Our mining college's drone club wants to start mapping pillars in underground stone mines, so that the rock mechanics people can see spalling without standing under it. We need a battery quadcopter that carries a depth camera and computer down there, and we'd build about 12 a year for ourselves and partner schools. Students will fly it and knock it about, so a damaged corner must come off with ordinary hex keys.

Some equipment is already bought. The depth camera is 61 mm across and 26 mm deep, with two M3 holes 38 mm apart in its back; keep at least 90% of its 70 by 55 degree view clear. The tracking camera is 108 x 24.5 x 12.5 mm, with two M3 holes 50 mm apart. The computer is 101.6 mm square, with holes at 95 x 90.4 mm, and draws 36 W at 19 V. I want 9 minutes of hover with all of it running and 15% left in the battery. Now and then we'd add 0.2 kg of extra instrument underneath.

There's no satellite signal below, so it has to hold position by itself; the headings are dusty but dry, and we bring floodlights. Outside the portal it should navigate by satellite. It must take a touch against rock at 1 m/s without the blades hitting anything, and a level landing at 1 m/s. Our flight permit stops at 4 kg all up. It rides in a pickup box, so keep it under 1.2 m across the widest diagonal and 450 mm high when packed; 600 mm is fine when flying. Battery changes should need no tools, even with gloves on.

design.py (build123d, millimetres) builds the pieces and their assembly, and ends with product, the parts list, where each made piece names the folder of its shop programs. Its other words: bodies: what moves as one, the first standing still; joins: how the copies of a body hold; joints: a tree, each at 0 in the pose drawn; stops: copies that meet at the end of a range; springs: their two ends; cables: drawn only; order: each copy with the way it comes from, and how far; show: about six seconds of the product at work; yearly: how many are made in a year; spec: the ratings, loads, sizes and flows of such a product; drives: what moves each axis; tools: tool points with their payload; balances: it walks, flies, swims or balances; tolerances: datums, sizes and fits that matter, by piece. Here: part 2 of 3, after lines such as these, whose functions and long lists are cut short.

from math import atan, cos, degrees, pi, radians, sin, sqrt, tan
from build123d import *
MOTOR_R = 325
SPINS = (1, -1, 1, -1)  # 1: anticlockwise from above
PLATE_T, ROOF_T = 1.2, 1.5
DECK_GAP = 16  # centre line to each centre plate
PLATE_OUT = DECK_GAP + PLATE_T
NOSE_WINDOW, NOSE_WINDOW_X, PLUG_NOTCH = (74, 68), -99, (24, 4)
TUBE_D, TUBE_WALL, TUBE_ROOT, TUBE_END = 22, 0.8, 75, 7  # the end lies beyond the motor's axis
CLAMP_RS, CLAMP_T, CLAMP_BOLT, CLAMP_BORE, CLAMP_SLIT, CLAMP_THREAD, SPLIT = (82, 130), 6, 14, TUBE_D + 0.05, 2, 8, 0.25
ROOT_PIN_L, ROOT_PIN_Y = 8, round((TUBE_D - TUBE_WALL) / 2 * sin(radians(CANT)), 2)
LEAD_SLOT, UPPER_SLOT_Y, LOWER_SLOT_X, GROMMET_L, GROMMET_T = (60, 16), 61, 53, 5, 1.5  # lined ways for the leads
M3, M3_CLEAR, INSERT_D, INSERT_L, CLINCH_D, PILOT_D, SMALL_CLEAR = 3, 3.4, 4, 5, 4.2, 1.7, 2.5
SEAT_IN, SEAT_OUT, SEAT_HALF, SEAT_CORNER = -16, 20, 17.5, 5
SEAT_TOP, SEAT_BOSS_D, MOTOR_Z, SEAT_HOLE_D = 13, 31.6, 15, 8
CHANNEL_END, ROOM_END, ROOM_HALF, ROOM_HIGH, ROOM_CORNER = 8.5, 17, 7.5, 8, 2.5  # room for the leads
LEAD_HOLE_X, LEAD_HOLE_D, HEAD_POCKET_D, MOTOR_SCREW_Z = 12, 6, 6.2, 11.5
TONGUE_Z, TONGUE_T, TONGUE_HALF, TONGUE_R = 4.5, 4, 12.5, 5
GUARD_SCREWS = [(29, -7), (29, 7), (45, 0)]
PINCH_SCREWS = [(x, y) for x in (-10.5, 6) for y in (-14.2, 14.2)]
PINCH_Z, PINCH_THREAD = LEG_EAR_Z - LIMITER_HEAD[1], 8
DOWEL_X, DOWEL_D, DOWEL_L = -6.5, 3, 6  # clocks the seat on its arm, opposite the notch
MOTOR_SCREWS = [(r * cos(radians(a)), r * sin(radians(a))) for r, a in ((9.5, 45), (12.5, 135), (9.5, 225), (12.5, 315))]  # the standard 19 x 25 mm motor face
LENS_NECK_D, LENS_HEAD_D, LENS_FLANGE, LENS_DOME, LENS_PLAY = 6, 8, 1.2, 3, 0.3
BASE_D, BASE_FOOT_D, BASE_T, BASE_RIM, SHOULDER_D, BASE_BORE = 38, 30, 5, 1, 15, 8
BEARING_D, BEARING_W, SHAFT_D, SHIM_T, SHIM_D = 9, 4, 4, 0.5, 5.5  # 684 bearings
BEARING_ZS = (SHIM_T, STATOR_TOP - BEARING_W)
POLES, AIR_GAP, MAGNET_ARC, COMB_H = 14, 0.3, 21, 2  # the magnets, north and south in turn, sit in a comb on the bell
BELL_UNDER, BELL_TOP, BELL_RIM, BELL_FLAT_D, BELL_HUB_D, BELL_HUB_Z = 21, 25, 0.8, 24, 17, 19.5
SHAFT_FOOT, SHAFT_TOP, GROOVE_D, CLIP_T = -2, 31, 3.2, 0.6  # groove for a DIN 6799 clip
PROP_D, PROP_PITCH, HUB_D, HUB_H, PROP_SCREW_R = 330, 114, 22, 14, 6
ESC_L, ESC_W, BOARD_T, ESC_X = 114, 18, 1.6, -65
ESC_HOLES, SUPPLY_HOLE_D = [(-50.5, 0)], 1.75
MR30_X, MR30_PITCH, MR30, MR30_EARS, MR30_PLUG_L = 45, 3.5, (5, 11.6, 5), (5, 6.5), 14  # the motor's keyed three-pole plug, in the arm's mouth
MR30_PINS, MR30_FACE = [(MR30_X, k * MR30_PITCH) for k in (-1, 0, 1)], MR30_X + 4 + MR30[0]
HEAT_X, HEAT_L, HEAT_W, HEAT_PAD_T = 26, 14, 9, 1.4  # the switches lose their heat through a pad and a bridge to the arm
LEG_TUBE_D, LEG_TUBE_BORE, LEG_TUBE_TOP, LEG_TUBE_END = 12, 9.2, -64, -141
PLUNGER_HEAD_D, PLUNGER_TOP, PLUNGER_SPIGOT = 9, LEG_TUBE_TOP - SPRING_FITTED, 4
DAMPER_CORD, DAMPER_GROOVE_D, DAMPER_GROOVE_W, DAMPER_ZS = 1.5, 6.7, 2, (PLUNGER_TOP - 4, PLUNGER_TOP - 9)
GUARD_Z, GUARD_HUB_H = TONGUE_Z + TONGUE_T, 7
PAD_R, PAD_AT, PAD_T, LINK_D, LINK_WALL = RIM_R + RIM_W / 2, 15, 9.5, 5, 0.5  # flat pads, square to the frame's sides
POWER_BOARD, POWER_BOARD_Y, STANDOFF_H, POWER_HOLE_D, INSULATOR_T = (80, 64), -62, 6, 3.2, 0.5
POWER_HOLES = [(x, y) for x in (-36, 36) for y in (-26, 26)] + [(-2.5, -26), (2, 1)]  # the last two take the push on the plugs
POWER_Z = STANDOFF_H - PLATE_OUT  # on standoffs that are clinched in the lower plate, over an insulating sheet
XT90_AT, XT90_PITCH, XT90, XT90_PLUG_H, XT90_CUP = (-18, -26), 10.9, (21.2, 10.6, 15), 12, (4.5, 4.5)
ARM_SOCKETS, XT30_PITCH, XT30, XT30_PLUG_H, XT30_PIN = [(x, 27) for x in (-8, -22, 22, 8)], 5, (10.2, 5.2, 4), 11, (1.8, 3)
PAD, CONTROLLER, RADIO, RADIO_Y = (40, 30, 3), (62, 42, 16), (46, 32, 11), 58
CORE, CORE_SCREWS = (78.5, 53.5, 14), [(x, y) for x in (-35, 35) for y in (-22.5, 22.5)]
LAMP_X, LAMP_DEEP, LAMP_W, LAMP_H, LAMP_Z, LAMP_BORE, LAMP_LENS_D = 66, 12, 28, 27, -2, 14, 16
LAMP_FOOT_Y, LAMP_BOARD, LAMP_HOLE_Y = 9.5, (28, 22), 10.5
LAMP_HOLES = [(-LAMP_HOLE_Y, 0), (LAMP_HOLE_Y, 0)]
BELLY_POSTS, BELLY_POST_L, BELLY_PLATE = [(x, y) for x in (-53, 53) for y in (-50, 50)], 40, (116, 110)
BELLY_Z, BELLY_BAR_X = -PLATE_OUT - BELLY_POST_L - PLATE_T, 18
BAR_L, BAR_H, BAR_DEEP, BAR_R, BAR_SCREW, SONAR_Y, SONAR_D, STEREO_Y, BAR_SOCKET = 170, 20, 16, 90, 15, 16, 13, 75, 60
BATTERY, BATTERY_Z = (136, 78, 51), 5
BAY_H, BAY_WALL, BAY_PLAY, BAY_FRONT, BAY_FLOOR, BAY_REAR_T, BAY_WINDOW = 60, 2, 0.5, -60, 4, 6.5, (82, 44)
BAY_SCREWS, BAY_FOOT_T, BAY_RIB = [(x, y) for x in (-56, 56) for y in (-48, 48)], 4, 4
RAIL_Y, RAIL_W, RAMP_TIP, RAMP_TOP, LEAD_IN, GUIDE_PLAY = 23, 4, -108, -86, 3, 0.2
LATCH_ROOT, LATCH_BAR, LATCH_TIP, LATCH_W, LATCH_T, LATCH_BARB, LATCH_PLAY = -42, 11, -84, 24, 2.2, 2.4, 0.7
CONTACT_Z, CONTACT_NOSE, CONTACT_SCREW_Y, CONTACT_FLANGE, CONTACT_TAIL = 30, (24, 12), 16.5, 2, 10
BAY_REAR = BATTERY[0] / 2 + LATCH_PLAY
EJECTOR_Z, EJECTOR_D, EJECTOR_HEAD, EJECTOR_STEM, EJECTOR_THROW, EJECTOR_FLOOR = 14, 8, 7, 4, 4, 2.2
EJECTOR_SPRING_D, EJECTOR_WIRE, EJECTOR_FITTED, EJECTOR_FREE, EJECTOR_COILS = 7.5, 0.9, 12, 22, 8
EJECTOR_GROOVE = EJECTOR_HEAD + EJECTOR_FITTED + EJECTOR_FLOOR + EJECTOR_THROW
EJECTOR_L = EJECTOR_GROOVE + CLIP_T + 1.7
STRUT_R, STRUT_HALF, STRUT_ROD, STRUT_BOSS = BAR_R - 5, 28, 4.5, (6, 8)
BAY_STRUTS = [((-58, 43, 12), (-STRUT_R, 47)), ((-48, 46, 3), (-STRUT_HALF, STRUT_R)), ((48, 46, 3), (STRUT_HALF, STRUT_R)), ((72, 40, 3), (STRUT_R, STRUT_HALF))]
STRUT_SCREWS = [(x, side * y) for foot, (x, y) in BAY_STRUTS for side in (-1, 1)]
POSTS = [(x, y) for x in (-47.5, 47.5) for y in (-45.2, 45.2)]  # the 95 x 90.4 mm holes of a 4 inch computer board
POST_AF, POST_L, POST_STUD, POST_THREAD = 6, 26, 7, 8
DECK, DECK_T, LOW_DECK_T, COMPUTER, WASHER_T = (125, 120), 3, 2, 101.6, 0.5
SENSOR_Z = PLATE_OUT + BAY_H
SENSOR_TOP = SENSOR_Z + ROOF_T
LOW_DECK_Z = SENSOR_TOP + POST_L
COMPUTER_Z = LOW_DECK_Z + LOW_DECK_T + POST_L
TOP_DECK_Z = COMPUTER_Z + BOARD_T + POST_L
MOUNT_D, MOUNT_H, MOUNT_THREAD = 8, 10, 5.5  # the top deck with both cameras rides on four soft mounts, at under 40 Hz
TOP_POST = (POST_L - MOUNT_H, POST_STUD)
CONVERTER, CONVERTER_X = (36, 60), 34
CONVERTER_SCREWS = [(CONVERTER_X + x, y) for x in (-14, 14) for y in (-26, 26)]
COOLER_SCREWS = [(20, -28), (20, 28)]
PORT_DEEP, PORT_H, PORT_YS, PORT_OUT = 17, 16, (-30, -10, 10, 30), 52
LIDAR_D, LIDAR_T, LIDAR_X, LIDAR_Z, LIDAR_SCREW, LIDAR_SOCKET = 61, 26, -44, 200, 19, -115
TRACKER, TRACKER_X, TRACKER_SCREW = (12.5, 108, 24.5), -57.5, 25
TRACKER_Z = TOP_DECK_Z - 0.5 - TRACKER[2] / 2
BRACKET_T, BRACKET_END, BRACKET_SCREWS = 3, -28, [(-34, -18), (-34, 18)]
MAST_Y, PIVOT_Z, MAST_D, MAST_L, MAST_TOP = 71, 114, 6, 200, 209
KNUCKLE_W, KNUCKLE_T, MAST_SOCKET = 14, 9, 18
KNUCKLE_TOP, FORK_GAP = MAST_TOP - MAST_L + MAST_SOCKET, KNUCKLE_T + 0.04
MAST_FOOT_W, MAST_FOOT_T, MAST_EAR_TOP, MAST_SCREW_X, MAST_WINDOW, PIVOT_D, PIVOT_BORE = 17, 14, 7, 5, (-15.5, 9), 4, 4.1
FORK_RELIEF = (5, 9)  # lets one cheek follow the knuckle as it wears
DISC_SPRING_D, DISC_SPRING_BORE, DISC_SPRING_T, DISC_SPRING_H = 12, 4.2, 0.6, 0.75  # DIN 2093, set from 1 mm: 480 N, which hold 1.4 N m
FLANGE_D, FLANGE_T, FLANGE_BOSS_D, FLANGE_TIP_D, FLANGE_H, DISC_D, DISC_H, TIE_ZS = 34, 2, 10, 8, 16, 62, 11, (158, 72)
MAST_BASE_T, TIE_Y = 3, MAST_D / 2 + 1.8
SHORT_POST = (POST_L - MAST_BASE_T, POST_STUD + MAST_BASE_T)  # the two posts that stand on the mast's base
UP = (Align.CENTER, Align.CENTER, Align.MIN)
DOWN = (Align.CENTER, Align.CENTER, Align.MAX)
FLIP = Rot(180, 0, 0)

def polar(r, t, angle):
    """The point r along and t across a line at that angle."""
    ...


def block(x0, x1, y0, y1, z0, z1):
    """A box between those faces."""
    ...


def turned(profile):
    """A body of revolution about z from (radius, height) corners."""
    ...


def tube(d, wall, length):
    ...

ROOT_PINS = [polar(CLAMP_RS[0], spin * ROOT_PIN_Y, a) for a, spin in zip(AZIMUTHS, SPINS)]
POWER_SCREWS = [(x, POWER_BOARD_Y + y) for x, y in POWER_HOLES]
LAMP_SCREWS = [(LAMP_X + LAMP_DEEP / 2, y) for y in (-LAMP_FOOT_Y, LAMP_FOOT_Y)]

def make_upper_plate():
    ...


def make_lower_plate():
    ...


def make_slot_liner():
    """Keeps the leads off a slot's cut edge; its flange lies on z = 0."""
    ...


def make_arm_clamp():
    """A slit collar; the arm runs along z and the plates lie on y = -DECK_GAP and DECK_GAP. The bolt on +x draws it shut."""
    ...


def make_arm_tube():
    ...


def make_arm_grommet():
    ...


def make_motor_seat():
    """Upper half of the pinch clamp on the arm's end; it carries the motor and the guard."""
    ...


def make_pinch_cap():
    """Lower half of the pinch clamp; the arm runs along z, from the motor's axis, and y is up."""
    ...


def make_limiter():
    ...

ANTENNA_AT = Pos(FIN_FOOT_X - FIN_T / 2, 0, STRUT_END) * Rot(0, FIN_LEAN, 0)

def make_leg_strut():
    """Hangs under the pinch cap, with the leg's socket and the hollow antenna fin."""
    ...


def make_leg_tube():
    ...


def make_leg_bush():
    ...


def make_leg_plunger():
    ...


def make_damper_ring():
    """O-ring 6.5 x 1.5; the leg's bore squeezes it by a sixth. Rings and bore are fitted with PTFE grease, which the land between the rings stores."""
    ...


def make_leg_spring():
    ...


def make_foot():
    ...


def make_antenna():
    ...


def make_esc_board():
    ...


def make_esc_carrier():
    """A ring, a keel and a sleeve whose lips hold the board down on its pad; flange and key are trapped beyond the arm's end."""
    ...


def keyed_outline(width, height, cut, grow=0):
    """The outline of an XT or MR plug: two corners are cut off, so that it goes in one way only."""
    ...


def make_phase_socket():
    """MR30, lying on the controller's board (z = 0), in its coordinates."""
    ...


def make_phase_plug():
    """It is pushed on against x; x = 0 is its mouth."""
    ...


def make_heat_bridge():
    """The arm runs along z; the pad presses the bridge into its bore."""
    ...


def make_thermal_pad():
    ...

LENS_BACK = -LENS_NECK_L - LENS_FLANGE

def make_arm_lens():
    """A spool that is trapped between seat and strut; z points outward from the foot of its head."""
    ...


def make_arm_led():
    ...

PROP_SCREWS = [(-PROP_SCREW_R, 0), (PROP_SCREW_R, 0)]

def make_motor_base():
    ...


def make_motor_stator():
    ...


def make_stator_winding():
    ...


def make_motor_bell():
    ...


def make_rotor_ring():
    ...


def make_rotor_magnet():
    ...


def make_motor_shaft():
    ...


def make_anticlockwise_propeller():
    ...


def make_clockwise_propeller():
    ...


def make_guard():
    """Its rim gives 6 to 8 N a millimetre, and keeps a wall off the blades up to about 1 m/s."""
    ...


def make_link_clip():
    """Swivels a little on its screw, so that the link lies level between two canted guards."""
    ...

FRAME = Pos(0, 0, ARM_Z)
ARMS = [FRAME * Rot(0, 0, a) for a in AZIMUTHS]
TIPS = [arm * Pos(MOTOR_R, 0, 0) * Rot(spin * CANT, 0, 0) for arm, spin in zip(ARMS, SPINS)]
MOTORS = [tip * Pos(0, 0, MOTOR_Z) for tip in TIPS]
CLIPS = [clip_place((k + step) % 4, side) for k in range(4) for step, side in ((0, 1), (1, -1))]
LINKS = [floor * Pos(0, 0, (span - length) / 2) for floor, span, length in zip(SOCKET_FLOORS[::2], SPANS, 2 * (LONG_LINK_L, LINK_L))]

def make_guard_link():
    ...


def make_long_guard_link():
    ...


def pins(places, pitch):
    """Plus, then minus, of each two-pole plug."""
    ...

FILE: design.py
def make_power_board():
    with BuildPart() as board:
        with BuildSketch():
            RectangleRounded(*POWER_BOARD, 3)
            for d, places in ((POWER_HOLE_D, POWER_HOLES), (XT30_PIN[0], pins(ARM_SOCKETS, XT30_PITCH)), (XT90_CUP[0], pins([XT90_AT], XT90_PITCH))):
                with Locations(*places):
                    Circle(d / 2, mode=Mode.SUBTRACT)
        extrude(amount=BOARD_T)
    return board.part


def make_board_insulator():
    """Lies on the lower plate, round the standoffs, under every live lead of the power board."""
    with BuildPart() as sheet:
        with BuildSketch():
            RectangleRounded(*POWER_BOARD, 3)
            with Locations(*POWER_HOLES):
                Circle(CLINCH_D / 2 + 0.3, mode=Mode.SUBTRACT)
        extrude(amount=INSULATOR_T)
    return sheet.part


def make_battery_socket():
    shell, room = keyed_outline(*XT90[:2], 2.5), keyed_outline(*XT90[:2], 2.5, -0.9)
    with BuildPart() as socket:
        extrude(shell, XT90[2])
        extrude(Plane.XY.offset(XT90[2]) * room, -7, mode=Mode.SUBTRACT)
        with GridLocations(XT90_PITCH, 1, 2, 1):  # solder cups
            Cylinder(XT90_CUP[0] / 2 - 0.1, XT90_CUP[1], align=DOWN)
    return socket.part


def make_battery_plug():
    shell, nose = keyed_outline(*XT90[:2], 2.5), keyed_outline(*XT90[:2], 2.5, -0.88)
    with BuildPart() as plug:
        extrude(shell, XT90_PLUG_H)
        extrude(nose, -6.8)
        with Locations(*[(0, y, z) for y in (-XT90[1] / 2, XT90[1] / 2) for z in (3, 5, 7)]):
            Box(9, 0.8, 0.8, mode=Mode.SUBTRACT)
    return plug.part


def make_arm_socket():
    body, nose = keyed_outline(*XT30[:2], 1.5), keyed_outline(*XT30[:2], 1.3, -0.7)
    with BuildPart() as socket:
        extrude(body, XT30[2])
        extrude(nose, XT30[2] + 5)
        with GridLocations(XT30_PITCH, 1, 2, 1):
            Cylinder(XT30_PIN[0] / 2 - 0.05, XT30_PIN[1], align=DOWN)
    return socket.part


def make_arm_plug():
    shell, room = keyed_outline(*XT30[:2], 1.5), keyed_outline(*XT30[:2], 1.3, -0.72)
    with BuildPart() as plug:
        extrude(shell, XT30_PLUG_H)
        extrude(room, 5.3, mode=Mode.SUBTRACT)
    return plug.part


def make_damping_pad():
    with BuildPart() as pad:
        with BuildSketch():
            RectangleRounded(*PAD[:2], 3)
        extrude(amount=PAD[2])
    return pad.part


def cased_unit(size, sockets):
    """A small case with rounded corners and a row of sockets in each end."""
    with BuildPart() as unit:
        with BuildSketch():
            RectangleRounded(*size[:2], 3)
        extrude(amount=size[2])
        chamfer(unit.edges().group_by(Axis.Z)[-1], 0.8)
        with Locations(*[(x, y, size[2] / 2) for x in (-size[0] / 2, size[0] / 2) for y in sockets]):
            Box(3, 6.4, 4.4, mode=Mode.SUBTRACT)
    return unit.part


CONTROLLER_SOCKETS, RADIO_SOCKETS, CORE_SOCKETS = (-16, -8, 0, 8, 16), (-9, 0, 9), (-13.5, -4.5, 4.5, 13.5)


def make_flight_controller():
    return cased_unit(CONTROLLER, CONTROLLER_SOCKETS)


def make_radio():
    return cased_unit(RADIO, RADIO_SOCKETS)


def make_sensor_processor():
    case = cased_unit(CORE, CORE_SOCKETS)
    with BuildPart() as core:
        add(case)
        with Locations((0, 0, CORE[2] / 2)), GridLocations(12, CORE[1], 5, 2):
            Box(8, 3, 4.4, mode=Mode.SUBTRACT)
        with Locations(*CORE_SCREWS):
            Cylinder(M3 / 2, 6, align=UP, mode=Mode.SUBTRACT)
    return core.part


def make_lamp_housing():
    """The lamp's axis is x; the board shuts the front of the light chamber and the lens the back."""
    with BuildPart() as housing:
        add(block(0, LAMP_DEEP, -LAMP_W / 2, LAMP_W / 2, -DECK_GAP - LAMP_Z, LAMP_H - DECK_GAP - LAMP_Z))
        fillet(housing.edges().filter_by(Axis.X).group_by(Axis.Z)[-1], 4)
        with BuildSketch(Plane.YZ):
            Circle(LAMP_BORE / 2)
        extrude(amount=LAMP_DEEP, mode=Mode.SUBTRACT)
        with BuildSketch(Plane.YZ.offset(LAMP_DEEP)):
            Circle(LAMP_LENS_D / 2 + 0.15)
        extrude(amount=-3, mode=Mode.SUBTRACT)
        with BuildSketch(Plane.YZ):
            with Locations(*LAMP_HOLES):
                Circle(PILOT_D / 2)
        extrude(amount=7, mode=Mode.SUBTRACT)
        with Locations(*[(x - LAMP_X, y, -DECK_GAP - LAMP_Z) for x, y in LAMP_SCREWS]):
            Cylinder(INSERT_D / 2, INSERT_L + 1.5, align=UP, mode=Mode.SUBTRACT)
    return housing.part


LAMP_LENS_L, LAMP_LENS_ROUND = 8, 4.5


def make_tail_lens():
    with BuildPart() as lens:
        Cylinder(LAMP_LENS_D / 2, LAMP_LENS_L, align=UP)
        fillet(lens.edges().sort_by(Axis.Z)[-1], LAMP_LENS_ROUND)
    return lens.part


def make_lamp_board():
    with BuildPart() as board:
        with BuildSketch():
            RectangleRounded(*LAMP_BOARD, 2)
            with Locations(*LAMP_HOLES):
                Circle(SMALL_CLEAR / 2, mode=Mode.SUBTRACT)
        extrude(amount=BOARD_T)
    return board.part


# ---------------------------------------------------------------- bays

BELLY_BAR_SCREWS = [(BELLY_BAR_X, y) for y in (-BAR_SCREW, BAR_SCREW)]
BAR_SCREWS = [polar(BAR_R + BAR_DEEP / 2, t, a) for a in range(0, 360, 90) for t in (-BAR_SCREW, BAR_SCREW)]
MAST_SCREWS = [(x, MAST_Y) for x in (-MAST_SCREW_X, MAST_SCREW_X)]


def make_belly_plate():
    with BuildPart() as plate:
        with BuildSketch():
            RectangleRounded(*BELLY_PLATE, 5)
            with Locations((-20, 0)):  # windows
                RectangleRounded(56, 88, 8, mode=Mode.SUBTRACT)
            with Locations((38, 0)):
                RectangleRounded(20, 88, 8, mode=Mode.SUBTRACT)
            with Locations(*BELLY_POSTS, *BELLY_BAR_SCREWS):
                Circle(M3_CLEAR / 2, mode=Mode.SUBTRACT)
        extrude(amount=PLATE_T)
    return plate.part


def post(length, stud):
    """A hexagon post, tapped M3 at the top; below it has a stud or a second tapped hole."""
    with BuildPart() as body:
        with BuildSketch():
            RegularPolygon(POST_AF / 2, 6, major_radius=False)
        extrude(amount=length)
        for end in [Pos(0, 0, length)] + ([] if stud else [FLIP]):
            with Locations(end):
                Cylinder(M3 / 2, POST_THREAD, align=DOWN, mode=Mode.SUBTRACT)
                Cylinder(1.25, POST_THREAD + 2, align=DOWN, mode=Mode.SUBTRACT)
        if stud:
            Cylinder(1.15, 1, align=DOWN)
            with Locations((0, 0, -1)):
                Cylinder(M3 / 2, stud - 1, align=DOWN)
            chamfer(body.edges().sort_by(Axis.Z)[0], 0.35)
    return body.part


def make_belly_post():
    return post(BELLY_POST_L, 0)


def make_deck_post():
    return post(POST_L, POST_STUD)


def make_short_post():
    return post(*SHORT_POST)


def make_top_post():
    return post(*TOP_POST)


def make_deck_mount():
    """A silicone bobbin between two steel discs: a stud below, a tapped hole above."""
    r = MOUNT_D / 2
    return turned([(0, -6), (M3 / 2 - 0.35, -6), (M3 / 2, -5.65), (M3 / 2, 0), (r, 0), (r, 1.2), (r - 0.6, 3), (r, MOUNT_H - MOUNT_THREAD), (r, MOUNT_H), (M3 / 2, MOUNT_H),
                   (M3 / 2, MOUNT_H - MOUNT_THREAD), (0, MOUNT_H - MOUNT_THREAD)])


def make_sensor_bar():
    """It looks along +x: a camera near each end, two sonars in the middle."""
    with BuildPart() as bar:
        with BuildSketch(Plane.YZ):
            RectangleRounded(BAR_L, BAR_H, 5)
        extrude(amount=BAR_DEEP)
        with BuildSketch(Plane.YZ.offset(BAR_DEEP)):
            with Locations((-SONAR_Y, 0), (SONAR_Y, 0)):
                Circle(SONAR_D / 2)
            with Locations((-STEREO_Y, 0), (STEREO_Y, 0)):
                Circle(5)
        extrude(amount=-3, mode=Mode.SUBTRACT)
        with Locations((0, -BAR_SOCKET), (0, BAR_SOCKET)):
            Box(3, 10, 5, mode=Mode.SUBTRACT)
        for y in (-BAR_SCREW, BAR_SCREW):
            with Locations(Pos(BAR_DEEP / 2, y, -BAR_H / 2), Pos(0, y, 0) * Rot(0, 90, 0)):
                Cylinder(M3 / 2, 6, align=UP, mode=Mode.SUBTRACT)
    return bar.part


def make_sonar():
    r = SONAR_D / 2
    return turned([(0, -3), (r, -3), (r, 2.5), (r - 1.5, 2.5), (r - 1.5, 0), (0, 0)])


def make_battery():
    length, width, height = BATTERY
    with BuildPart() as battery:
        with BuildSketch(Plane.YZ):
            with Locations((0, height / 2)):
                RectangleRounded(width, height, 3)
        extrude(amount=length / 2, both=True)
        chamfer(battery.edges().group_by(Axis.X)[-1], 1)
        with Locations((length / 2, 0, CONTACT_Z - BATTERY_Z)):
            Box(13, CONTACT_NOSE[0] + 0.6, CONTACT_NOSE[1] + 0.6, mode=Mode.SUBTRACT)
        add(block(-length / 2, 8 - length / 2, -22, 22, 7, 21), mode=Mode.SUBTRACT)  # finger grip, with a lip to pull on
        add(block(2 - length / 2, 8 - length / 2, -22, 22, 21, 27), mode=Mode.SUBTRACT)
        with Locations(Pos(-length / 2, 0, 36) * Rot(0, 90, 0)):  # power button
            Cylinder(6, 2)
    return battery.part


def make_battery_bay():
    """An open tunnel with a flared mouth: the pack slides up two ramps at the nose, over a sprung tongue whose barb rises in front of it.
    A thumb on the tongue's tab frees it, and the ejector throws it past the barb."""
    inner, roof, (post_x, post_y) = BATTERY[1] / 2 + BAY_PLAY, BATTERY_Z + BATTERY[2] + BAY_PLAY, POSTS[-1]
    outer, end, catch, boss = inner + BAY_WALL, BAY_REAR + BAY_REAR_T, -BATTERY[0] / 2, BATTERY[0] / 2 + EJECTOR_GROOVE - EJECTOR_THROW
    with BuildPart() as side:
        with BuildSketch():
            flare, guide = BAY_FRONT - 2 * LEAD_IN, BATTERY[1] / 2 + GUIDE_PLAY  # the last 20 mm centre the pack, so that its contacts take no side load
            Polygon((flare, inner + LEAD_IN), (BAY_FRONT, inner), (BAY_REAR - 26, inner), (BAY_REAR - 20, guide), (end, guide), (end, outer), (BAY_FRONT, outer), (flare, outer + LEAD_IN - 0.5), align=None)
        extrude(amount=BAY_H)
        with BuildSketch(Plane.XZ.offset(-inner)):
            with Locations((0, BAY_H / 2)):
                RectangleRounded(*BAY_WINDOW, 10)
        extrude(amount=-BAY_WALL, mode=Mode.SUBTRACT)
        with BuildSketch(Plane.XZ.offset(-RAIL_Y)):  # the ramp starts below the nose plate's face, in its window
            sill = NOSE_WINDOW_X + NOSE_WINDOW[0] / 2 - 2
            Polygon((RAMP_TIP, -2.5), (sill, -2.5), (sill, 0), (BAY_REAR, 0), (BAY_REAR, BATTERY_Z), (RAMP_TOP, BATTERY_Z), (RAMP_TIP, -1), align=None)
        extrude(amount=-RAIL_W)
        for (x, y), (screw_x, screw_y) in zip(POSTS[1::2], BAY_SCREWS[1::2]):
            add(block(min(x, screw_x - 4), max(x, screw_x + 4), inner, screw_y + 4, 0, BAY_FOOT_T))
            add(block(screw_x - 4, screw_x + 4, RAIL_Y, inner, 0, BAY_FLOOR))
            with Locations((x, y, BAY_H)):
                Cylinder(4.5, 10, align=DOWN)
            add(block(x - 4, x + 4, inner, y, BAY_H - 10, BAY_H))
            add(block(x - BAY_RIB / 2, x + BAY_RIB / 2, inner, y + 3, 0, BAY_H - 9))
        for foot, (x, y) in BAY_STRUTS:
            rod = Vector(x, y, BAY_H - STRUT_BOSS[1] + 2) - Vector(foot)
            with Locations(Plane(foot, z_dir=rod).location):
                Cylinder(STRUT_ROD / 2, rod.length, align=UP)
            with Locations((x, y, BAY_H)):
                Cylinder(STRUT_BOSS[0] / 2, STRUT_BOSS[1], align=DOWN)
    with BuildPart() as bay:
        add(side.part)
        mirror(side.part, Plane.XZ)
        add(block(LATCH_ROOT, LATCH_ROOT + LATCH_BAR, -inner, inner, 0, BATTERY_Z - 0.2))
        with BuildSketch(Plane.XZ):
            high, low, barb = BATTERY_Z - 0.2, BATTERY_Z - 0.2 - LATCH_T, BATTERY_Z + LATCH_BARB
            Polygon((LATCH_ROOT, low - 1.5), (LATCH_ROOT, high), (catch, high), (catch, barb), (catch - 1, barb), (catch - 7, high), (LATCH_TIP + 3, high), (LATCH_TIP, low + 0.4),
                    (LATCH_TIP, low - 0.6), (catch, low), (LATCH_ROOT - 3, low), align=None)
        extrude(amount=LATCH_W / 2, both=True)
        with BuildSketch(Plane.XZ):
            Polygon((4 - post_x, BAY_H), (-post_x - 8, BAY_H), (-post_x - 8, roof + LEAD_IN - 0.5), (-post_x - 2, roof), (4 - post_x, roof), align=None)
            Polygon((post_x + 4, BAY_H), (post_x - 4, BAY_H), (post_x - 4, roof + 1), (post_x - 1, roof - 0.25), (post_x + 4, roof - 0.25), align=None)
        extrude(amount=inner, both=True)
        add(block(BAY_REAR - 4, end, -inner, inner, 0, BAY_FLOOR))
        add(block(BAY_REAR, end, -inner, inner, CONTACT_Z - 10, CONTACT_Z + 10))
        add(block(BAY_REAR, end, -EJECTOR_D, EJECTOR_D, 0, CONTACT_Z))
        for d, x, mode in ((EJECTOR_D + 4, boss, Mode.ADD), (EJECTOR_D + 0.5, boss - EJECTOR_FLOOR, Mode.SUBTRACT), (EJECTOR_STEM + 0.5, boss, Mode.SUBTRACT)):
            with BuildSketch(Plane.YZ.offset(BAY_REAR)):
                with Locations((0, EJECTOR_Z)):
                    Circle(d / 2)
            extrude(amount=x - BAY_REAR, mode=mode)
        with Locations((end, 0, CONTACT_Z)):
            Box(2 * BAY_REAR_T, CONTACT_NOSE[0] + 0.4, CONTACT_NOSE[1] + 0.4, mode=Mode.SUBTRACT)
        with Locations(*[Pos(end, y, CONTACT_Z) * Rot(0, 90, 0) for y in (-CONTACT_SCREW_Y, CONTACT_SCREW_Y)], *[Pos(x, y, BAY_H) for x, y in STRUT_SCREWS]):
            Cylinder(PILOT_D / 2, BAY_REAR_T - 0.8, align=DOWN, mode=Mode.SUBTRACT)
        with Locations(*BAY_SCREWS):
            Cylinder(M3_CLEAR / 2, BAY_FOOT_T, align=UP, mode=Mode.SUBTRACT)
        with Locations(*[(x, y, BAY_H) for x, y in POSTS]):
            Cylinder(INSERT_D / 2, INSERT_L + 2, align=DOWN, mode=Mode.SUBTRACT)
    return bay.part


def make_ejector():
    """z = 0 bears on the pack; a clip in the groove ends the throw."""
    head, stem, groove = EJECTOR_D / 2, EJECTOR_STEM / 2, EJECTOR_GROOVE + CLIP_T + 0.05
    return turned([(0, 0), (head - 0.5, 0), (head, 0.5), (head, EJECTOR_HEAD), (stem, EJECTOR_HEAD), (stem, EJECTOR_GROOVE), (GROOVE_D / 2, EJECTOR_GROOVE), (GROOVE_D / 2, groove), (stem, groove),
                   (stem, EJECTOR_L - 0.5), (stem - 0.5, EJECTOR_L), (0, EJECTOR_L)])


def make_ejector_spring():
    return tube(EJECTOR_SPRING_D, EJECTOR_WIRE, EJECTOR_FITTED)


def make_battery_contacts():
    """x = 0 is the face that lies on the bay's rear wall."""
    with BuildPart() as contacts:
        add(block(-BAY_REAR_T - 6, CONTACT_TAIL, -CONTACT_NOSE[0] / 2, CONTACT_NOSE[0] / 2, -CONTACT_NOSE[1] / 2, CONTACT_NOSE[1] / 2))
        chamfer(contacts.edges().group_by(Axis.X)[0], 1)
        with BuildSketch(Plane.YZ):
            RectangleRounded(2 * CONTACT_SCREW_Y + 7, CONTACT_NOSE[1] + 4, 3)
            with Locations((-CONTACT_SCREW_Y, 0), (CONTACT_SCREW_Y, 0)):
                Circle(SMALL_CLEAR / 2, mode=Mode.SUBTRACT)
        extrude(amount=CONTACT_FLANGE)
    return contacts.part


def make_sensor_plate():
    """Roof of the battery bay, with a tongue for each sensor bar that widens to its struts; the front one reaches across the pack."""
    reach, half, (post_x, post_y), front_x = BAR_R + BAR_DEEP, BAR_SCREW + 5, POSTS[-1], -STRUT_R
    tongue = [(post_y, half), (STRUT_R + 3, STRUT_HALF + 6), (reach, half)]
    with BuildPart() as plate:
        with BuildSketch() as outline:
            Rectangle(2 * post_x + 13, 2 * post_y + 13)
            with PolarLocations(0, 3, -90, 270):
                Polygon(*[(r, -t) for r, t in tongue], *tongue[::-1], align=None)
            Polygon((0, -post_y - 6.5), (0, post_y + 6.5), (front_x - 6, post_y + 6.5), (-reach, half), (-reach, -half), (front_x - 6, -post_y - 6.5), align=None)
            fillet(outline.vertices().filter_by(lambda v: max(abs(v.X), abs(v.Y)) > BAR_R - 4 or min(abs(v.X), abs(v.Y)) > post_y and v.X > 0), 4)
            fillet(outline.vertices().filter_by(lambda v: min(abs(v.X), abs(v.Y)) < 2 * half and max(abs(v.X), abs(v.Y)) < post_x + 7), 6)
            for place, size in (((-12, 0), (54, 80)), ((CONVERTER_X, 0), (24, 38)), ((-66, 0), (28, 80)), ((72, 0), (32, 30)), ((0, -71), (30, 34))):  # windows
                with Locations(place):
                    RectangleRounded(*size, 6, mode=Mode.SUBTRACT)
            for d, places in ((M3_CLEAR, POSTS + BAR_SCREWS + MAST_SCREWS), (CLINCH_D, CONVERTER_SCREWS), (SMALL_CLEAR, STRUT_SCREWS)):
                with Locations(*places):
                    Circle(d / 2, mode=Mode.SUBTRACT)
        extrude(amount=ROOF_T)
    return plate.part


# ---------------------------------------------------------------- computer stack

def make_converter():
    with BuildPart() as converter:
        with BuildSketch():
            RectangleRounded(*CONVERTER, 1.5)
            with Locations(*[(x - CONVERTER_X, y) for x, y in CONVERTER_SCREWS]):
                Circle(1.6, mode=Mode.SUBTRACT)
        extrude(amount=BOARD_T)
        with Locations((0, 0, BOARD_T)):
            with Locations((6, 0)):
                Cylinder(8, 10, align=UP)
            with Locations((9, -15), (9, 15)):
                Cylinder(4, 13, align=UP)
            with Locations((-2, -25), (-2, 25)):
                Box(10, 8, 10, align=UP)
            with GridLocations(3, 1, 4, 1), Locations((-11, 0)):
                Box(1.2, 30, 13, align=UP)
    return converter.part


def deck_outline():
    with BuildSketch() as outline:
        RectangleRounded(*DECK, 3)
        with Locations(*POSTS):
            Circle(M3_CLEAR / 2, mode=Mode.SUBTRACT)
    return outline.sketch


def make_computer_deck():
    outline = deck_outline()
    with BuildPart() as deck:
        with BuildSketch():
            add(outline)
            RectangleRounded(92, 80, 14, mode=Mode.SUBTRACT)  # air for the converter
        extrude(amount=LOW_DECK_T)
    return deck.part


def make_top_deck():
    outline = deck_outline()
    with BuildPart() as deck:
        with BuildSketch():
            add(outline)
            with Locations((12, 0)), GridLocations(13, 1, 5, 1):  # air for the computer's fan
                SlotOverall(76, 8, rotation=90, mode=Mode.SUBTRACT)
            with Locations(*BRACKET_SCREWS):
                Circle(M3_CLEAR / 2, mode=Mode.SUBTRACT)
        extrude(amount=DECK_T)
    return deck.part


def make_computer_board():
    with BuildPart() as board:
        with BuildSketch():
            RectangleRounded(COMPUTER, COMPUTER, 3)
            with Locations(*POSTS):
                Circle(1.6, mode=Mode.SUBTRACT)
        extrude(amount=BOARD_T)
        with Locations((0, -26)):  # memory
            Box(66, 30, 9, align=DOWN)
        with Locations((0, 24)):  # drive
            Box(62, 22, 6, align=DOWN)
        with Locations(*[(x, y, BOARD_T) for x, y in COOLER_SCREWS]):
            Cylinder(M3 / 2, 6, align=DOWN, mode=Mode.SUBTRACT)
    return board.part


def make_computer_cooler():
    with BuildPart() as cooler:
        with Locations((6, 0)):
            Cylinder(36, 12, align=UP)
        add(block(6, 48, -36, 36, 0, 12))
        with Locations((6, 0, 12)):
            Cylinder(21, 5, align=DOWN, mode=Mode.SUBTRACT)
            Cylinder(10, 5, align=DOWN)
        with Locations((48, 0, 6)), GridLocations(1, 5, 1, 13):
            Box(16, 3, 9, mode=Mode.SUBTRACT)
        with Locations(*[(x, y, 12) for x, y in COOLER_SCREWS]):
            CounterBoreHole(1.6, 3.2, 10)
    return cooler.part


def make_computer_ports():
    """A row of sockets under one edge of the computer; x = 0 is their mouth."""
    with BuildPart() as ports:
        add(block(-PORT_DEEP, 0, -39, 39, -PORT_H, 0))
        with Locations(*[(0, y, z) for y in PORT_YS for z in (-4, -12)]):
            Box(18, 12, 4.5, mode=Mode.SUBTRACT)
    return ports.part


def make_wireless_adapter():
    with BuildPart() as adapter:
        with BuildSketch(Plane.YZ):
            RectangleRounded(18, 7.5, 2)
        extrude(amount=44)
        with Locations((-4.4, 0)):  # USB type A
            Box(8.8, 12, 4.54)
    return adapter.part


def make_lidar_camera():
    """It looks along z; z = 0 is its back."""
    with BuildPart() as lidar:
        Cylinder(LIDAR_D / 2, LIDAR_T, align=UP)
        fillet(lidar.edges().sort_by(Axis.Z)[0], 2.5)
        chamfer(lidar.edges().sort_by(Axis.Z)[-1], 0.8)
        with Locations((0, 0, LIDAR_T)):
            Cylinder(LIDAR_D / 2 - 2, 1.5, align=DOWN, mode=Mode.SUBTRACT)
        with Locations((-LIDAR_SCREW, 0), (LIDAR_SCREW, 0)):
            Cylinder(M3 / 2, 6, align=UP, mode=Mode.SUBTRACT)
        with Locations(Rot(0, 0, LIDAR_SOCKET) * Pos(LIDAR_D / 2, 0, 9)):  # USB-C socket
            Box(4, 9, 3.4, mode=Mode.SUBTRACT)
        with Locations((0, 0, 18)), PolarLocations(LIDAR_D / 2, 7, -135, 36, endpoint=True):  # vents
            Box(2, 1.2, 5, mode=Mode.SUBTRACT)
        with Locations(Rot(0, 0, LIDAR_SOCKET - 65) * Pos(LIDAR_D / 2, 0, 9) * Rot(0, 90, 0)):  # tripod socket
            Cylinder(2.55, 7, align=DOWN, mode=Mode.SUBTRACT)
    return lidar.part


def make_lidar_window():
    with BuildPart() as window:
        Cylinder(LIDAR_D / 2 - 2, 1.5, align=DOWN)
    return window.part


def make_lidar_bracket():
    """Stands on the top deck (z = 0) behind the lidar camera."""
    centre, half = LIDAR_Z - TOP_DECK_Z - DECK_T, LIDAR_D / 2 - 2
    with BuildPart() as bracket:
        with BuildSketch(Plane.YZ.offset(LIDAR_X)):
            Rectangle(2 * half, centre, align=(Align.CENTER, Align.MIN))
            with Locations((0, centre)):
                Circle(half)
                with Locations((0, -LIDAR_SCREW), (0, LIDAR_SCREW)):
                    Circle(M3_CLEAR / 2, mode=Mode.SUBTRACT)
        extrude(amount=BRACKET_T)
        add(block(LIDAR_X, BRACKET_END, -half, half, 0, BRACKET_T))
        for y in (-half, half - 2):
            with BuildSketch(Plane.XZ.offset(-y)):
                Polygon((LIDAR_X + BRACKET_T, BRACKET_T), (BRACKET_END, BRACKET_T), (LIDAR_X + BRACKET_T, 18), align=None)
            extrude(amount=-2)
        with Locations(*BRACKET_SCREWS):
            Cylinder(M3_CLEAR / 2, BRACKET_T, align=UP, mode=Mode.SUBTRACT)
    return bracket.part


def make_tracking_camera():
    """It looks along -x; x = 0 is its back."""
    with BuildPart() as camera:
        with BuildSketch(Plane.YZ):
            RectangleRounded(*TRACKER[1:], 6)
        extrude(amount=-TRACKER[0])
        with BuildSketch(Plane.YZ.offset(-TRACKER[0])):
            with Locations((-23, 0), (41, 0)):
                Circle(7)
        extrude(amount=1.5, mode=Mode.SUBTRACT)
        with Locations(*[Pos(0, y, 0) * Rot(0, -90, 0) for y in (-TRACKER_SCREW, TRACKER_SCREW)]):
            Cylinder(M3 / 2, 6, align=UP, mode=Mode.SUBTRACT)
    return camera.part


def make_tracker_bracket():
    """Hangs under the top deck (z = 0), on the lidar bracket's screws."""
    centre, half = TRACKER_Z - TOP_DECK_Z, TRACKER_SCREW + 5
    with BuildPart() as bracket:
        add(block(TRACKER_X, TRACKER_X + BRACKET_T, -half, half, centre - 6, 0))
        add(block(TRACKER_X, BRACKET_END, -half + 6, half - 6, -BRACKET_T, 0))
        with Locations(*BRACKET_SCREWS):
            Cylinder(4.5, INSERT_L + 2, align=DOWN)
            Cylinder(INSERT_D / 2, INSERT_L + 2, align=DOWN, mode=Mode.SUBTRACT)
        with Locations(*[Pos(TRACKER_X, y, centre) * Rot(0, 90, 0) for y in (-TRACKER_SCREW, TRACKER_SCREW)]):
            Cylinder(M3_CLEAR / 2, BRACKET_T, align=UP, mode=Mode.SUBTRACT)
    return bracket.part


# ---------------------------------------------------------------- mast
# Foot and knuckle are drawn with the pivot along z and the mast along y.

MAST_FOOT_H = PIVOT_Z - SENSOR_TOP - MAST_BASE_T

def make_mast_base():
    """Carries a push on the mast past the thin roof to two posts."""
    x, y = POSTS[-1]
    half = [(10, MAST_Y - 9), (x - 5, y - 5), (x + 5, y - 5), (x + 5, y + 4), (12, MAST_Y + 8)]
    with BuildPart() as base:
        with BuildSketch() as outline:
            Polygon(*half, *[(-u, v) for u, v in half[::-1]], align=None)
            fillet(outline.vertices(), 4)
            with Locations(*POSTS[1::2], *MAST_SCREWS):
                Circle(M3_CLEAR / 2, mode=Mode.SUBTRACT)
        extrude(amount=MAST_BASE_T)
    return base.part


def mast_foot_outline():
    with BuildSketch() as outline:
        with Locations((0, -MAST_FOOT_H)):
            Rectangle(MAST_FOOT_W, MAST_FOOT_H + MAST_EAR_TOP, align=(Align.CENTER, Align.MIN))
        fillet(outline.vertices().group_by(Axis.Y)[-1], 5)
    return outline.sketch


def make_mast_foot():
    """A fork that two disc springs squeeze on the knuckle; its floor stops the mast upright and folded."""
    outline = mast_foot_outline()
    with BuildPart() as foot:
        extrude(outline, MAST_FOOT_T / 2, both=True)
        add(block(-MAST_FOOT_W, MAST_FOOT_W, -KNUCKLE_W / 2, KNUCKLE_W, -FORK_GAP / 2, FORK_GAP / 2), mode=Mode.SUBTRACT)
        add(block(-MAST_FOOT_W, MAST_FOOT_W, -KNUCKLE_W / 2 - FORK_RELIEF[1], 0, FORK_GAP / 2 - FORK_RELIEF[0], FORK_GAP / 2), mode=Mode.SUBTRACT)
        Cylinder(PIVOT_BORE / 2, MAST_FOOT_T, mode=Mode.SUBTRACT)
        with Locations((0, MAST_WINDOW[0], 0)):
            Cylinder(MAST_WINDOW[1] / 2, 30, mode=Mode.SUBTRACT)
        with Locations(*[Pos(x, -MAST_FOOT_H, 0) * Rot(-90, 0, 0) for x in (-MAST_SCREW_X, MAST_SCREW_X)]):
            Cylinder(M3 / 2, POST_THREAD, align=UP, mode=Mode.SUBTRACT)
            Cylinder(1.25, POST_THREAD + 2, align=UP, mode=Mode.SUBTRACT)
    return foot.part


def knuckle_outline():
    with BuildSketch() as outline:
        with Locations((0, -KNUCKLE_W / 2)):
            Rectangle(KNUCKLE_W, KNUCKLE_TOP + KNUCKLE_W / 2, align=(Align.CENTER, Align.MIN))
        fillet(outline.vertices().group_by(Axis.Y)[0].sort_by(Axis.X)[-1], KNUCKLE_W / 2)
        fillet(outline.vertices().group_by(Axis.Y)[-1], 1.5)
    return outline.sketch


def make_mast_knuckle():
    outline = knuckle_outline()
    with BuildPart() as knuckle:
        extrude(outline, KNUCKLE_T / 2, both=True)
        Cylinder(PIVOT_BORE / 2, KNUCKLE_T, mode=Mode.SUBTRACT)
        with Locations(Pos(0, KNUCKLE_TOP, 0) * Rot(90, 0, 0)):
            Cylinder(MAST_D / 2 + 0.05, MAST_SOCKET, align=UP, mode=Mode.SUBTRACT)
    return knuckle.part


def make_disc_spring():
    """Its rim bears on z = 0."""
    inner, outer, rise = DISC_SPRING_BORE / 2, DISC_SPRING_D / 2, DISC_SPRING_H - DISC_SPRING_T
    return turned([(inner, rise), (outer - 0.5, 0), (outer, 0), (outer, DISC_SPRING_T), (inner + 0.5, DISC_SPRING_H), (inner, DISC_SPRING_H)])


def make_mast_rod():
    with BuildPart() as rod:
        Cylinder(MAST_D / 2, MAST_L, align=UP)
    return rod.part


def make_mast_flange():
    bore = MAST_D / 2 + 0.05
    return turned([(bore, 0), (FLANGE_D / 2, 0), (FLANGE_D / 2, -FLANGE_T + 0.5), (FLANGE_D / 2 - 0.5, -FLANGE_T), (FLANGE_BOSS_D / 2, -FLANGE_T), (FLANGE_BOSS_D / 2, -FLANGE_H / 2),
                   (FLANGE_TIP_D / 2, -FLANGE_H), (bore, -FLANGE_H)])


def make_compass_base():
    return turned([(0, 0), (DISC_D / 2 - 4, 0), (DISC_D / 2 - 0.5, 3), (0, 3)])


def make_compass_cap():
    with BuildPart() as cap:
        with BuildSketch(Plane.XZ):
            with BuildLine():
                Polyline((0, DISC_H), (0, 3), (DISC_D / 2, 3), (DISC_D / 2, 6))
                ThreePointArc((DISC_D / 2, 6), (DISC_D / 2 - 3, 8.3), (DISC_D / 2 - 12, DISC_H - 0.5))
                Line((DISC_D / 2 - 12, DISC_H - 0.5), (0, DISC_H))
            make_face()
        revolve(axis=Axis.Z)
        add(block(DISC_D / 2 - 8, DISC_D / 2 + 4, -4, 4, 3.5, 9))  # the lead's outlet
    return cap.part


def make_cable_tie():
    with BuildPart() as tie:
        with BuildSketch():
            Circle(MAST_D / 2 + 0.9)
            with Locations((0, TIE_Y)):
                Circle(2.5)
            with Locations((0, -TIE_Y - 0.2)):
                Rectangle(4, 4)
            Circle(MAST_D / 2, mode=Mode.SUBTRACT)
            with Locations((0, TIE_Y)):
                Circle(1.6, mode=Mode.SUBTRACT)
        extrude(amount=2.5)
    return tie.part


# ---------------------------------------------------------------- standard parts

def button_screw(length, d=M3):
    """ISO 7380."""
    head = [(r * d, z * d) for r, z in ((0.95, 0), (0.95, 0.08), (0.87, 0.22), (0.67, 0.42), (0.4, 0.55), (0, 0.55))]
    body = turned([(0, -length), (0.38 * d, -length), (d / 2, 0.12 * d - length), (d / 2, 0), *head])
    with BuildPart() as screw:
        add(body)
        with BuildSketch(Plane.XY.offset(0.22 * d)):
            RegularPolygon((d + 1) / 4, 6, major_radius=False)
        extrude(amount=d, mode=Mode.SUBTRACT)
    return screw.part


def tapping_screw(length):
    """ST2.2 pan head."""
    return turned([(0, -length), (0.2, -length), (1.1, 1.76 - length), (1.1, 0), (2.1, 0), (2.1, 1.06), (1.4, 1.83), (0, 1.83)])


def make_lock_nut(d=PIVOT_D, flats=7, height=5):
    with BuildPart() as nut:
        with BuildSketch():
            RegularPolygon(flats / 2, 6, major_radius=False)
        extrude(amount=0.6 * height)
        Cylinder(flats / 2 - 0.25, height, align=UP)
        Cylinder(d / 2, height, align=UP, mode=Mode.SUBTRACT)
    return nut.part


def make_dowel(length=DOWEL_L):
    with BuildPart() as dowel:
        Cylinder(DOWEL_D / 2, length, align=UP)
        chamfer(dowel.edges().filter_by(GeomType.CIRCLE), 0.3)
    return dowel.part


def make_insert():
    return turned([(M3 / 2, 0), (INSERT_D / 2, 0), (INSERT_D / 2, -INSERT_L), (M3 / 2, -INSERT_L)])


def make_clinch_nut():
    return turned([(1.5, -0.9), (CLINCH_D / 2, -0.9), (CLINCH_D / 2, 0), (3.15, 0), (3.15, 1.5), (1.5, 1.5)])


def make_standoff():
    return tube(CLINCH_D, (CLINCH_D - M3) / 2, STANDOFF_H)


def make_circlip():
    with BuildPart() as clip:
        with BuildSketch():
            Circle(3.5)
            Circle(GROOVE_D / 2, mode=Mode.SUBTRACT)
            Polygon((0, -1.35), (4, -1.35), (4, 1.35), (0, 1.35), align=None, mode=Mode.SUBTRACT)
        extrude(amount=CLIP_T)
    return clip.part


def make_bearing_inner():
    return tube(5.6, 0.8, BEARING_W)


def make_bearing_outer():
    return tube(BEARING_D, 1.6, BEARING_W)


# ---------------------------------------------------------------- places

def at(points, z, turn=Rot(0, 0, 0), on=FRAME):
    return [on * Pos(x, y, z) * turn for x, y in points]


def at_each(bases, points, z, turn=Rot(0, 0, 0)):
    return [place for base in bases for place in at(points, z, turn, base)]


ALONG_X, AGAINST_X = Rot(0, 90, 0), Rot(0, -90, 0)
CLAMPS = [arm * Pos(r, 0, 0) * Rot(0, 0, 90 - 90 * spin) * Location(Plane.YZ) for arm, spin in zip(ARMS, SPINS) for r in CLAMP_RS]
POWER = FRAME * Pos(0, POWER_BOARD_Y, POWER_Z)
XT90_PLACE = POWER * Pos(*XT90_AT, BOARD_T)
ARM_SOCKET_PLACES = at(ARM_SOCKETS, BOARD_T, on=POWER)
LAMP = FRAME * Pos(LAMP_X, 0, LAMP_Z)
ROOTS = [tip * Pos(TUBE_ROOT - MOTOR_R, 0, 0) * ALONG_X for tip in TIPS]
LENS_PLACES = [tip * Pos(SEAT_OUT + LENS_PLAY, 0, 0) * ALONG_X for tip in TIPS]
ESCS = [tip * Pos(ESC_X, 0, -BOARD_T / 2) for tip in TIPS]
BARS = [FRAME * Rot(0, 0, a) * Pos(BAR_R, 0, SENSOR_TOP + BAR_H / 2) for a in range(0, 360, 90)] + [FRAME * Pos(BELLY_BAR_X, 0, BELLY_Z) * ALONG_X]
BAY = FRAME * Pos(0, 0, PLATE_OUT)
CONTACTS = BAY * Pos(BAY_REAR + BAY_REAR_T, 0, CONTACT_Z)
EJECTOR = BAY * Pos(BATTERY[0] / 2, 0, EJECTOR_Z) * ALONG_X
LIDAR = FRAME * Pos(LIDAR_X, 0, LIDAR_Z) * AGAINST_X
MAST = FRAME * Pos(0, MAST_Y, PIVOT_Z)
PIVOT = MAST * Rot(90, 0, 0)
PROPS = [motor * Pos(0, 0, BELL_TOP) * Rot(0, 0, 90) for motor in MOTORS]
POST_PLACES = at(POSTS[::2], SENSOR_TOP) + at(POSTS, LOW_DECK_Z + LOW_DECK_T)  # their studs get a thread lock that spares acrylic

if __name__ == "__main__":
    clamp, arm_tube, seat, strut, guard, clip, link = make_arm_clamp(), make_arm_tube(), make_motor_seat(), make_leg_strut(), make_guard(), make_link_clip(), make_guard_link()
    leg_tube, bush, plunger, spring, foot, antenna = make_leg_tube(), make_leg_bush(), make_leg_plunger(), make_leg_spring(), make_foot(), make_antenna()
    esc, carrier, lens, base, stator, winding = make_esc_board(), make_esc_carrier(), make_arm_lens(), make_motor_base(), make_motor_stator(), make_stator_winding()
    led, heat_bridge, thermal_pad, sleeve = make_arm_led(), make_heat_bridge(), make_thermal_pad(), tube(LEAD_HOLE_D, 0.5, MOTOR_Z + BASE_T - ROOM_HIGH)
    grommet, liner, dowel, short_post, washer = make_arm_grommet(), make_slot_liner(), make_dowel(), make_short_post(), tube(7, 1.9, WASHER_T)
    bell, ring, magnet, shaft, circlip = make_motor_bell(), make_rotor_ring(), make_rotor_magnet(), make_motor_shaft(), make_circlip()
    inner_ring, outer_ring, shim = make_bearing_inner(), make_bearing_outer(), tube(SHIM_D, 0.7, SHIM_T)
    anticlockwise, clockwise = make_anticlockwise_propeller(), make_clockwise_propeller()
    belly_post, deck_post, pad, bar, sonar, ports = make_belly_post(), make_deck_post(), make_damping_pad(), make_sensor_bar(), make_sonar(), make_computer_ports()
    cap, limiter, root_pin, damper_ring, long_link = make_pinch_cap(), make_limiter(), make_dowel(ROOT_PIN_L), make_damper_ring(), make_long_guard_link()
    phase_socket, phase_plug, arm_socket, arm_plug = make_phase_socket(), make_phase_plug(), make_arm_socket(), make_arm_plug()
    top_post, mount, disc_spring, tie = make_top_post(), make_deck_mount(), make_disc_spring(), make_cable_tie()
    m3 = {length: button_screw(length) for length in (6, 8, 10, 12, 16, 20, 25)}
    st = {length: tapping_screw(length) for length in (6.5,)}
    insert, standoff, clinch_nut = make_insert(), make_standoff(), make_clinch_nut()
    assembly = Compound(children=[
        FRAME * Pos(0, 0, -PLATE_OUT) * make_lower_plate(),  # Lower plate-1
        FRAME * Pos(0, 0, DECK_GAP) * make_upper_plate(),  # Upper plate-1
        *[p * clamp for p in CLAMPS],  # Arm clamp
        *[p * root_pin for p in at(ROOT_PINS, -PLATE_OUT)],  # Root pin
        *[p * Pos(CLAMP_BOLT, PLATE_OUT, 0) * Rot(-90, 0, 0) * m3[25] for p in CLAMPS],  # Clamp bolt
        *[p * Pos(x * CLAMP_BOLT, y * PLATE_OUT, 0) * Rot(-90 * y, 0, 0) * m3[8] for x, y in ((1, -1), (-1, -1), (-1, 1)) for p in CLAMPS],  # Clamp screw, nylon patch
        *[p * arm_tube for p in ROOTS],  # Arm tube
        *[p * grommet for p in ROOTS],  # Arm grommet
        *[p * liner for p in at([(0, -UPPER_SLOT_Y), (0, UPPER_SLOT_Y)], PLATE_OUT) + at([(LOWER_SLOT_X, 0)], -DECK_GAP, Rot(0, 0, 90))],  # Slot liner
        *[tip * carrier for tip in TIPS],  # ESC carrier
        *[p * esc for p in ESCS],  # ESC board
        *[p * Pos(0, 0, BOARD_T) * phase_socket for p in ESCS],  # Phase socket
        *[p * Pos(MR30_FACE, 0, BOARD_T + MR30[2] / 2) * phase_plug for p in ESCS],  # Phase plug
        *[p * Pos(HEAT_X, 0, 0) * thermal_pad for p in ESCS],  # Thermal pad
        *[tip * Pos(ESC_X + HEAT_X, 0, 0) * Location(Plane.YZ) * heat_bridge for tip in TIPS],  # Heat bridge
        *[p * st[6.5] for p in at_each(ESCS, ESC_HOLES, BOARD_T)],  # ESC screw
        *[p * lens for p in LENS_PLACES[:2]],  # Front arm lens
        *[p * lens for p in LENS_PLACES[2:]],  # Rear arm lens
        *[p * Pos(0, 0, LENS_BACK) * led for p in LENS_PLACES],  # Arm LED
        *[tip * seat for tip in TIPS],  # Motor seat
        *[p * dowel for p in at_each(TIPS, [(DOWEL_X, 0)], MOTOR_Z - DOWEL_L)],  # Seat dowel
        *[p * m3[8] for p in at_each(TIPS, MOTOR_SCREWS, MOTOR_SCREW_Z, FLIP)],  # Motor screw, thread lock
        *[tip * Location(Plane.YZ) * cap for tip in TIPS],  # Pinch cap
        *[p * limiter for p in at_each(TIPS, PINCH_SCREWS, PINCH_Z)],  # Compression limiter
        *[p * m3[20] for p in at_each(TIPS, PINCH_SCREWS, PINCH_Z, FLIP)],  # Pinch screw, nylon patch
        *[tip * strut for tip in TIPS],  # Leg strut
        *[tip * ANTENNA_AT * Pos(1.05, 0, 4) * antenna for tip in TIPS],  # Antenna
        *[tip * Pos(0, 0, LEG_TUBE_END) * leg_tube for tip in TIPS],  # Leg tube
        *[tip * Pos(0, 0, LEG_TUBE_END) * bush for tip in TIPS],  # Leg bush
        *[tip * plunger for tip in TIPS],  # Leg plunger
        *[tip * Pos(0, 0, z) * damper_ring for tip in TIPS for z in DAMPER_ZS],  # Damper ring
        *[tip * Pos(0, 0, PLUNGER_TOP) * spring for tip in TIPS],  # Leg spring
        *[tip * foot for tip in TIPS],  # Foot
        *[tip * Pos(LEAD_HOLE_X, 0, ROOM_HIGH) * sleeve for tip in TIPS],  # Lead sleeve
        *[motor * base for motor in MOTORS],  # Motor base
        *[motor * stator for motor in MOTORS],  # Motor stator
        *[motor * winding for motor in MOTORS],  # Stator winding
        *[motor * Pos(0, 0, z) * outer_ring for motor in MOTORS for z in BEARING_ZS],  # Bearing outer ring
        *[motor * Pos(0, 0, z) * inner_ring for motor in MOTORS for z in BEARING_ZS],  # Bearing inner ring
        *[motor * bell for motor in MOTORS],  # Motor bell
        *[motor * ring for motor in MOTORS],  # Rotor ring
        *[motor * Rot(0, 0, 360 * k / POLES) * magnet for motor in MOTORS for k in range(POLES)],  # Rotor magnet
        *[motor * shaft for motor in MOTORS],  # Motor shaft
        *[motor * shim for motor in MOTORS],  # Shaft shim
        *[motor * Pos(0, 0, -CLIP_T) * circlip for motor in MOTORS],  # Circlip
        *[p * anticlockwise for p in PROPS[::2]],  # Anticlockwise propeller
        *[p * clockwise for p in PROPS[1::2]],  # Clockwise propeller
        *[p * m3[12] for p in at_each(MOTORS, PROP_SCREWS, BELL_TOP + HUB_H / 2)],  # Hub screw, thread lock
        *[tip * Rot(0, 0, -45) * guard for tip in TIPS],  # Guard
        *[p * insert for p in at_each(TIPS, GUARD_SCREWS, GUARD_Z, FLIP)],  # Guard insert
        *[p * m3[8] for p in at_each(TIPS, GUARD_SCREWS, TONGUE_Z, FLIP)],  # Guard screw, nylon patch
        *[p * clip for p in CLIPS],  # Link clip
        *[p * long_link for p in LINKS[::2]],  # Long guard link
        *[p * link for p in LINKS[1::2]],  # Guard link
        *[p * AGAINST_X * insert for p in CLIPS],  # Clip insert
        *[p * Pos(-PAD_T, 0, 0) * AGAINST_X * m3[16] for p in CLIPS],  # Clip screw, nylon patch
        *[p * standoff for p in at(POWER_SCREWS, -PLATE_OUT) + at(CONVERTER_SCREWS, SENSOR_Z)],  # Standoff
        FRAME * Pos(0, POWER_BOARD_Y, -DECK_GAP) * make_board_insulator(),  # Board insulator-1
        POWER * make_power_board(),  # Power board-1
        *[p * m3[6] for p in at(POWER_SCREWS, POWER_Z + BOARD_T) + at(CONVERTER_SCREWS, SENSOR_Z + STANDOFF_H + BOARD_T)],  # Board screw, nylon patch
        XT90_PLACE * make_battery_socket(),  # Battery socket-1
        XT90_PLACE * Pos(0, 0, XT90[2]) * make_battery_plug(),  # Battery plug-1
        *[p * arm_socket for p in ARM_SOCKET_PLACES],  # Arm socket
        *[p * Pos(0, 0, XT30[2]) * arm_plug for p in ARM_SOCKET_PLACES],  # Arm plug
        *[p * pad for p in at([(0, 0), (0, RADIO_Y)], -DECK_GAP)],  # Damping pad
        FRAME * Pos(0, 0, PAD[2] - DECK_GAP) * make_flight_controller(),  # Flight controller-1
        FRAME * Pos(0, RADIO_Y, PAD[2] - DECK_GAP) * make_radio(),  # Radio-1
        FRAME * Pos(0, 0, -PLATE_OUT) * FLIP * make_sensor_processor(),  # Sensor processor-1
        *[p * m3[6] for p in at(CORE_SCREWS, -DECK_GAP)],  # Processor screw, nylon patch
        LAMP * make_lamp_housing(),  # Lamp housing-1
        LAMP * Pos(LAMP_DEEP - 3, 0, 0) * ALONG_X * make_tail_lens(),  # Tail lens-1
        LAMP * Pos(-BOARD_T, 0, 0) * Location(Plane.YZ) * make_lamp_board(),  # Lamp board-1
        *[LAMP * Pos(-BOARD_T, y, 0) * AGAINST_X * st[6.5] for y in (-LAMP_HOLE_Y, LAMP_HOLE_Y)],  # Lamp board screw
        *[p * insert for p in at(LAMP_SCREWS, -DECK_GAP, FLIP)],  # Lamp insert
        *[p * m3[6] for p in at(LAMP_SCREWS, -PLATE_OUT, FLIP)],  # Lamp screw, nylon patch
        *[p * belly_post for p in at(BELLY_POSTS, BELLY_Z + PLATE_T)],  # Belly post
        *[p * m3[8] for p in at(BELLY_POSTS, -DECK_GAP) + at(BELLY_POSTS, BELLY_Z, FLIP)],  # Belly screw, nylon patch
        FRAME * Pos(0, 0, BELLY_Z) * make_belly_plate(),  # Belly plate-1
        *[p * bar for p in BARS],  # Sensor bar
        *[p * Pos(BAR_DEEP, y, 0) * ALONG_X * sonar for p in BARS for y in (-SONAR_Y, SONAR_Y)],  # Sonar
        *[p * m3[6] for p in at(BAR_SCREWS, SENSOR_Z, FLIP) + at(BELLY_BAR_SCREWS, BELLY_Z + PLATE_T)],  # Bar screw, nylon patch
        *[p * clinch_nut for p in at(BAY_SCREWS, DECK_GAP, FLIP)],  # Clinch nut
        BAY * make_battery_bay(),  # Battery bay-1
        *[p * m3[8] for p in at(BAY_SCREWS, BAY_FOOT_T, on=BAY)],  # Bay screw, nylon patch
        *[p * insert for p in at(POSTS, SENSOR_Z)],  # Bay insert
        CONTACTS * make_battery_contacts(),  # Battery contacts-1
        *[CONTACTS * Pos(CONTACT_FLANGE, y, 0) * ALONG_X * st[6.5] for y in (-CONTACT_SCREW_Y, CONTACT_SCREW_Y)],  # Contact screw
        EJECTOR * make_ejector(),  # Ejector-1
        EJECTOR * Pos(0, 0, EJECTOR_HEAD) * make_ejector_spring(),  # Ejector spring-1
        EJECTOR * Pos(0, 0, EJECTOR_GROOVE) * circlip,  # Ejector clip-1
        BAY * Pos(0, 0, BATTERY_Z) * make_battery(),  # Battery-1
        FRAME * Pos(0, 0, SENSOR_Z) * make_sensor_plate(),  # Sensor plate-1
        *[p * st[6.5] for p in at(STRUT_SCREWS, SENSOR_TOP)],  # Strut screw
        FRAME * Pos(CONVERTER_X, 0, SENSOR_Z + STANDOFF_H) * make_converter(),  # Converter-1
        *[p * deck_post for p in POST_PLACES],  # Deck post
        *[p * short_post for p in at(POSTS[1::2], SENSOR_TOP + MAST_BASE_T)],  # Short post
        FRAME * Pos(0, 0, LOW_DECK_Z) * make_computer_deck(),  # Computer deck-1
        FRAME * Pos(0, 0, COMPUTER_Z) * make_computer_board(),  # Computer board-1
        FRAME * Pos(0, 0, COMPUTER_Z + BOARD_T) * make_computer_cooler(),  # Computer cooler-1
        *[p * m3[6] for p in at(COOLER_SCREWS, COMPUTER_Z + BOARD_T + 2)],  # Cooler screw, nylon patch
        *[FRAME * Rot(0, 0, a) * Pos(PORT_OUT, 0, COMPUTER_Z) * ports for a in (0, 180)],  # Computer ports
        FRAME * Pos(PORT_OUT, PORT_YS[-1], COMPUTER_Z - 12) * make_wireless_adapter(),  # Wireless adapter-1
        *[p * top_post for p in at(POSTS, COMPUTER_Z + BOARD_T)],  # Top post
        *[p * mount for p in at(POSTS, TOP_DECK_Z - MOUNT_H)],  # Deck mount
        FRAME * Pos(0, 0, TOP_DECK_Z) * make_top_deck(),  # Top deck-1
        *[p * washer for p in at(POSTS, TOP_DECK_Z + DECK_T)],  # Deck washer
        *[p * m3[8] for p in at(POSTS, TOP_DECK_Z + DECK_T + WASHER_T)],  # Deck screw, nylon patch
        FRAME * Pos(0, 0, TOP_DECK_Z + DECK_T) * make_lidar_bracket(),  # Lidar bracket-1
        LIDAR * make_lidar_camera(),  # Lidar camera-1
        LIDAR * Pos(0, 0, LIDAR_T) * make_lidar_window(),  # Lidar window-1
        FRAME * Pos(0, 0, TOP_DECK_Z) * make_tracker_bracket(),  # Tracker bracket-1
        FRAME * Pos(TRACKER_X, 0, TRACKER_Z) * make_tracking_camera(),  # Tracking camera-1
        *[p * m3[8] for p in at([(-LIDAR_SCREW, 0), (LIDAR_SCREW, 0)], -BRACKET_T, FLIP, LIDAR) + at([(TRACKER_X + BRACKET_T, y) for y in (-TRACKER_SCREW, TRACKER_SCREW)], TRACKER_Z, ALONG_X)],  # Camera screw, nylon patch
        *[p * insert for p in at(BRACKET_SCREWS, TOP_DECK_Z)],  # Bracket insert
        *[p * m3[12] for p in at(BRACKET_SCREWS, TOP_DECK_Z + DECK_T + BRACKET_T)],  # Bracket screw, nylon patch
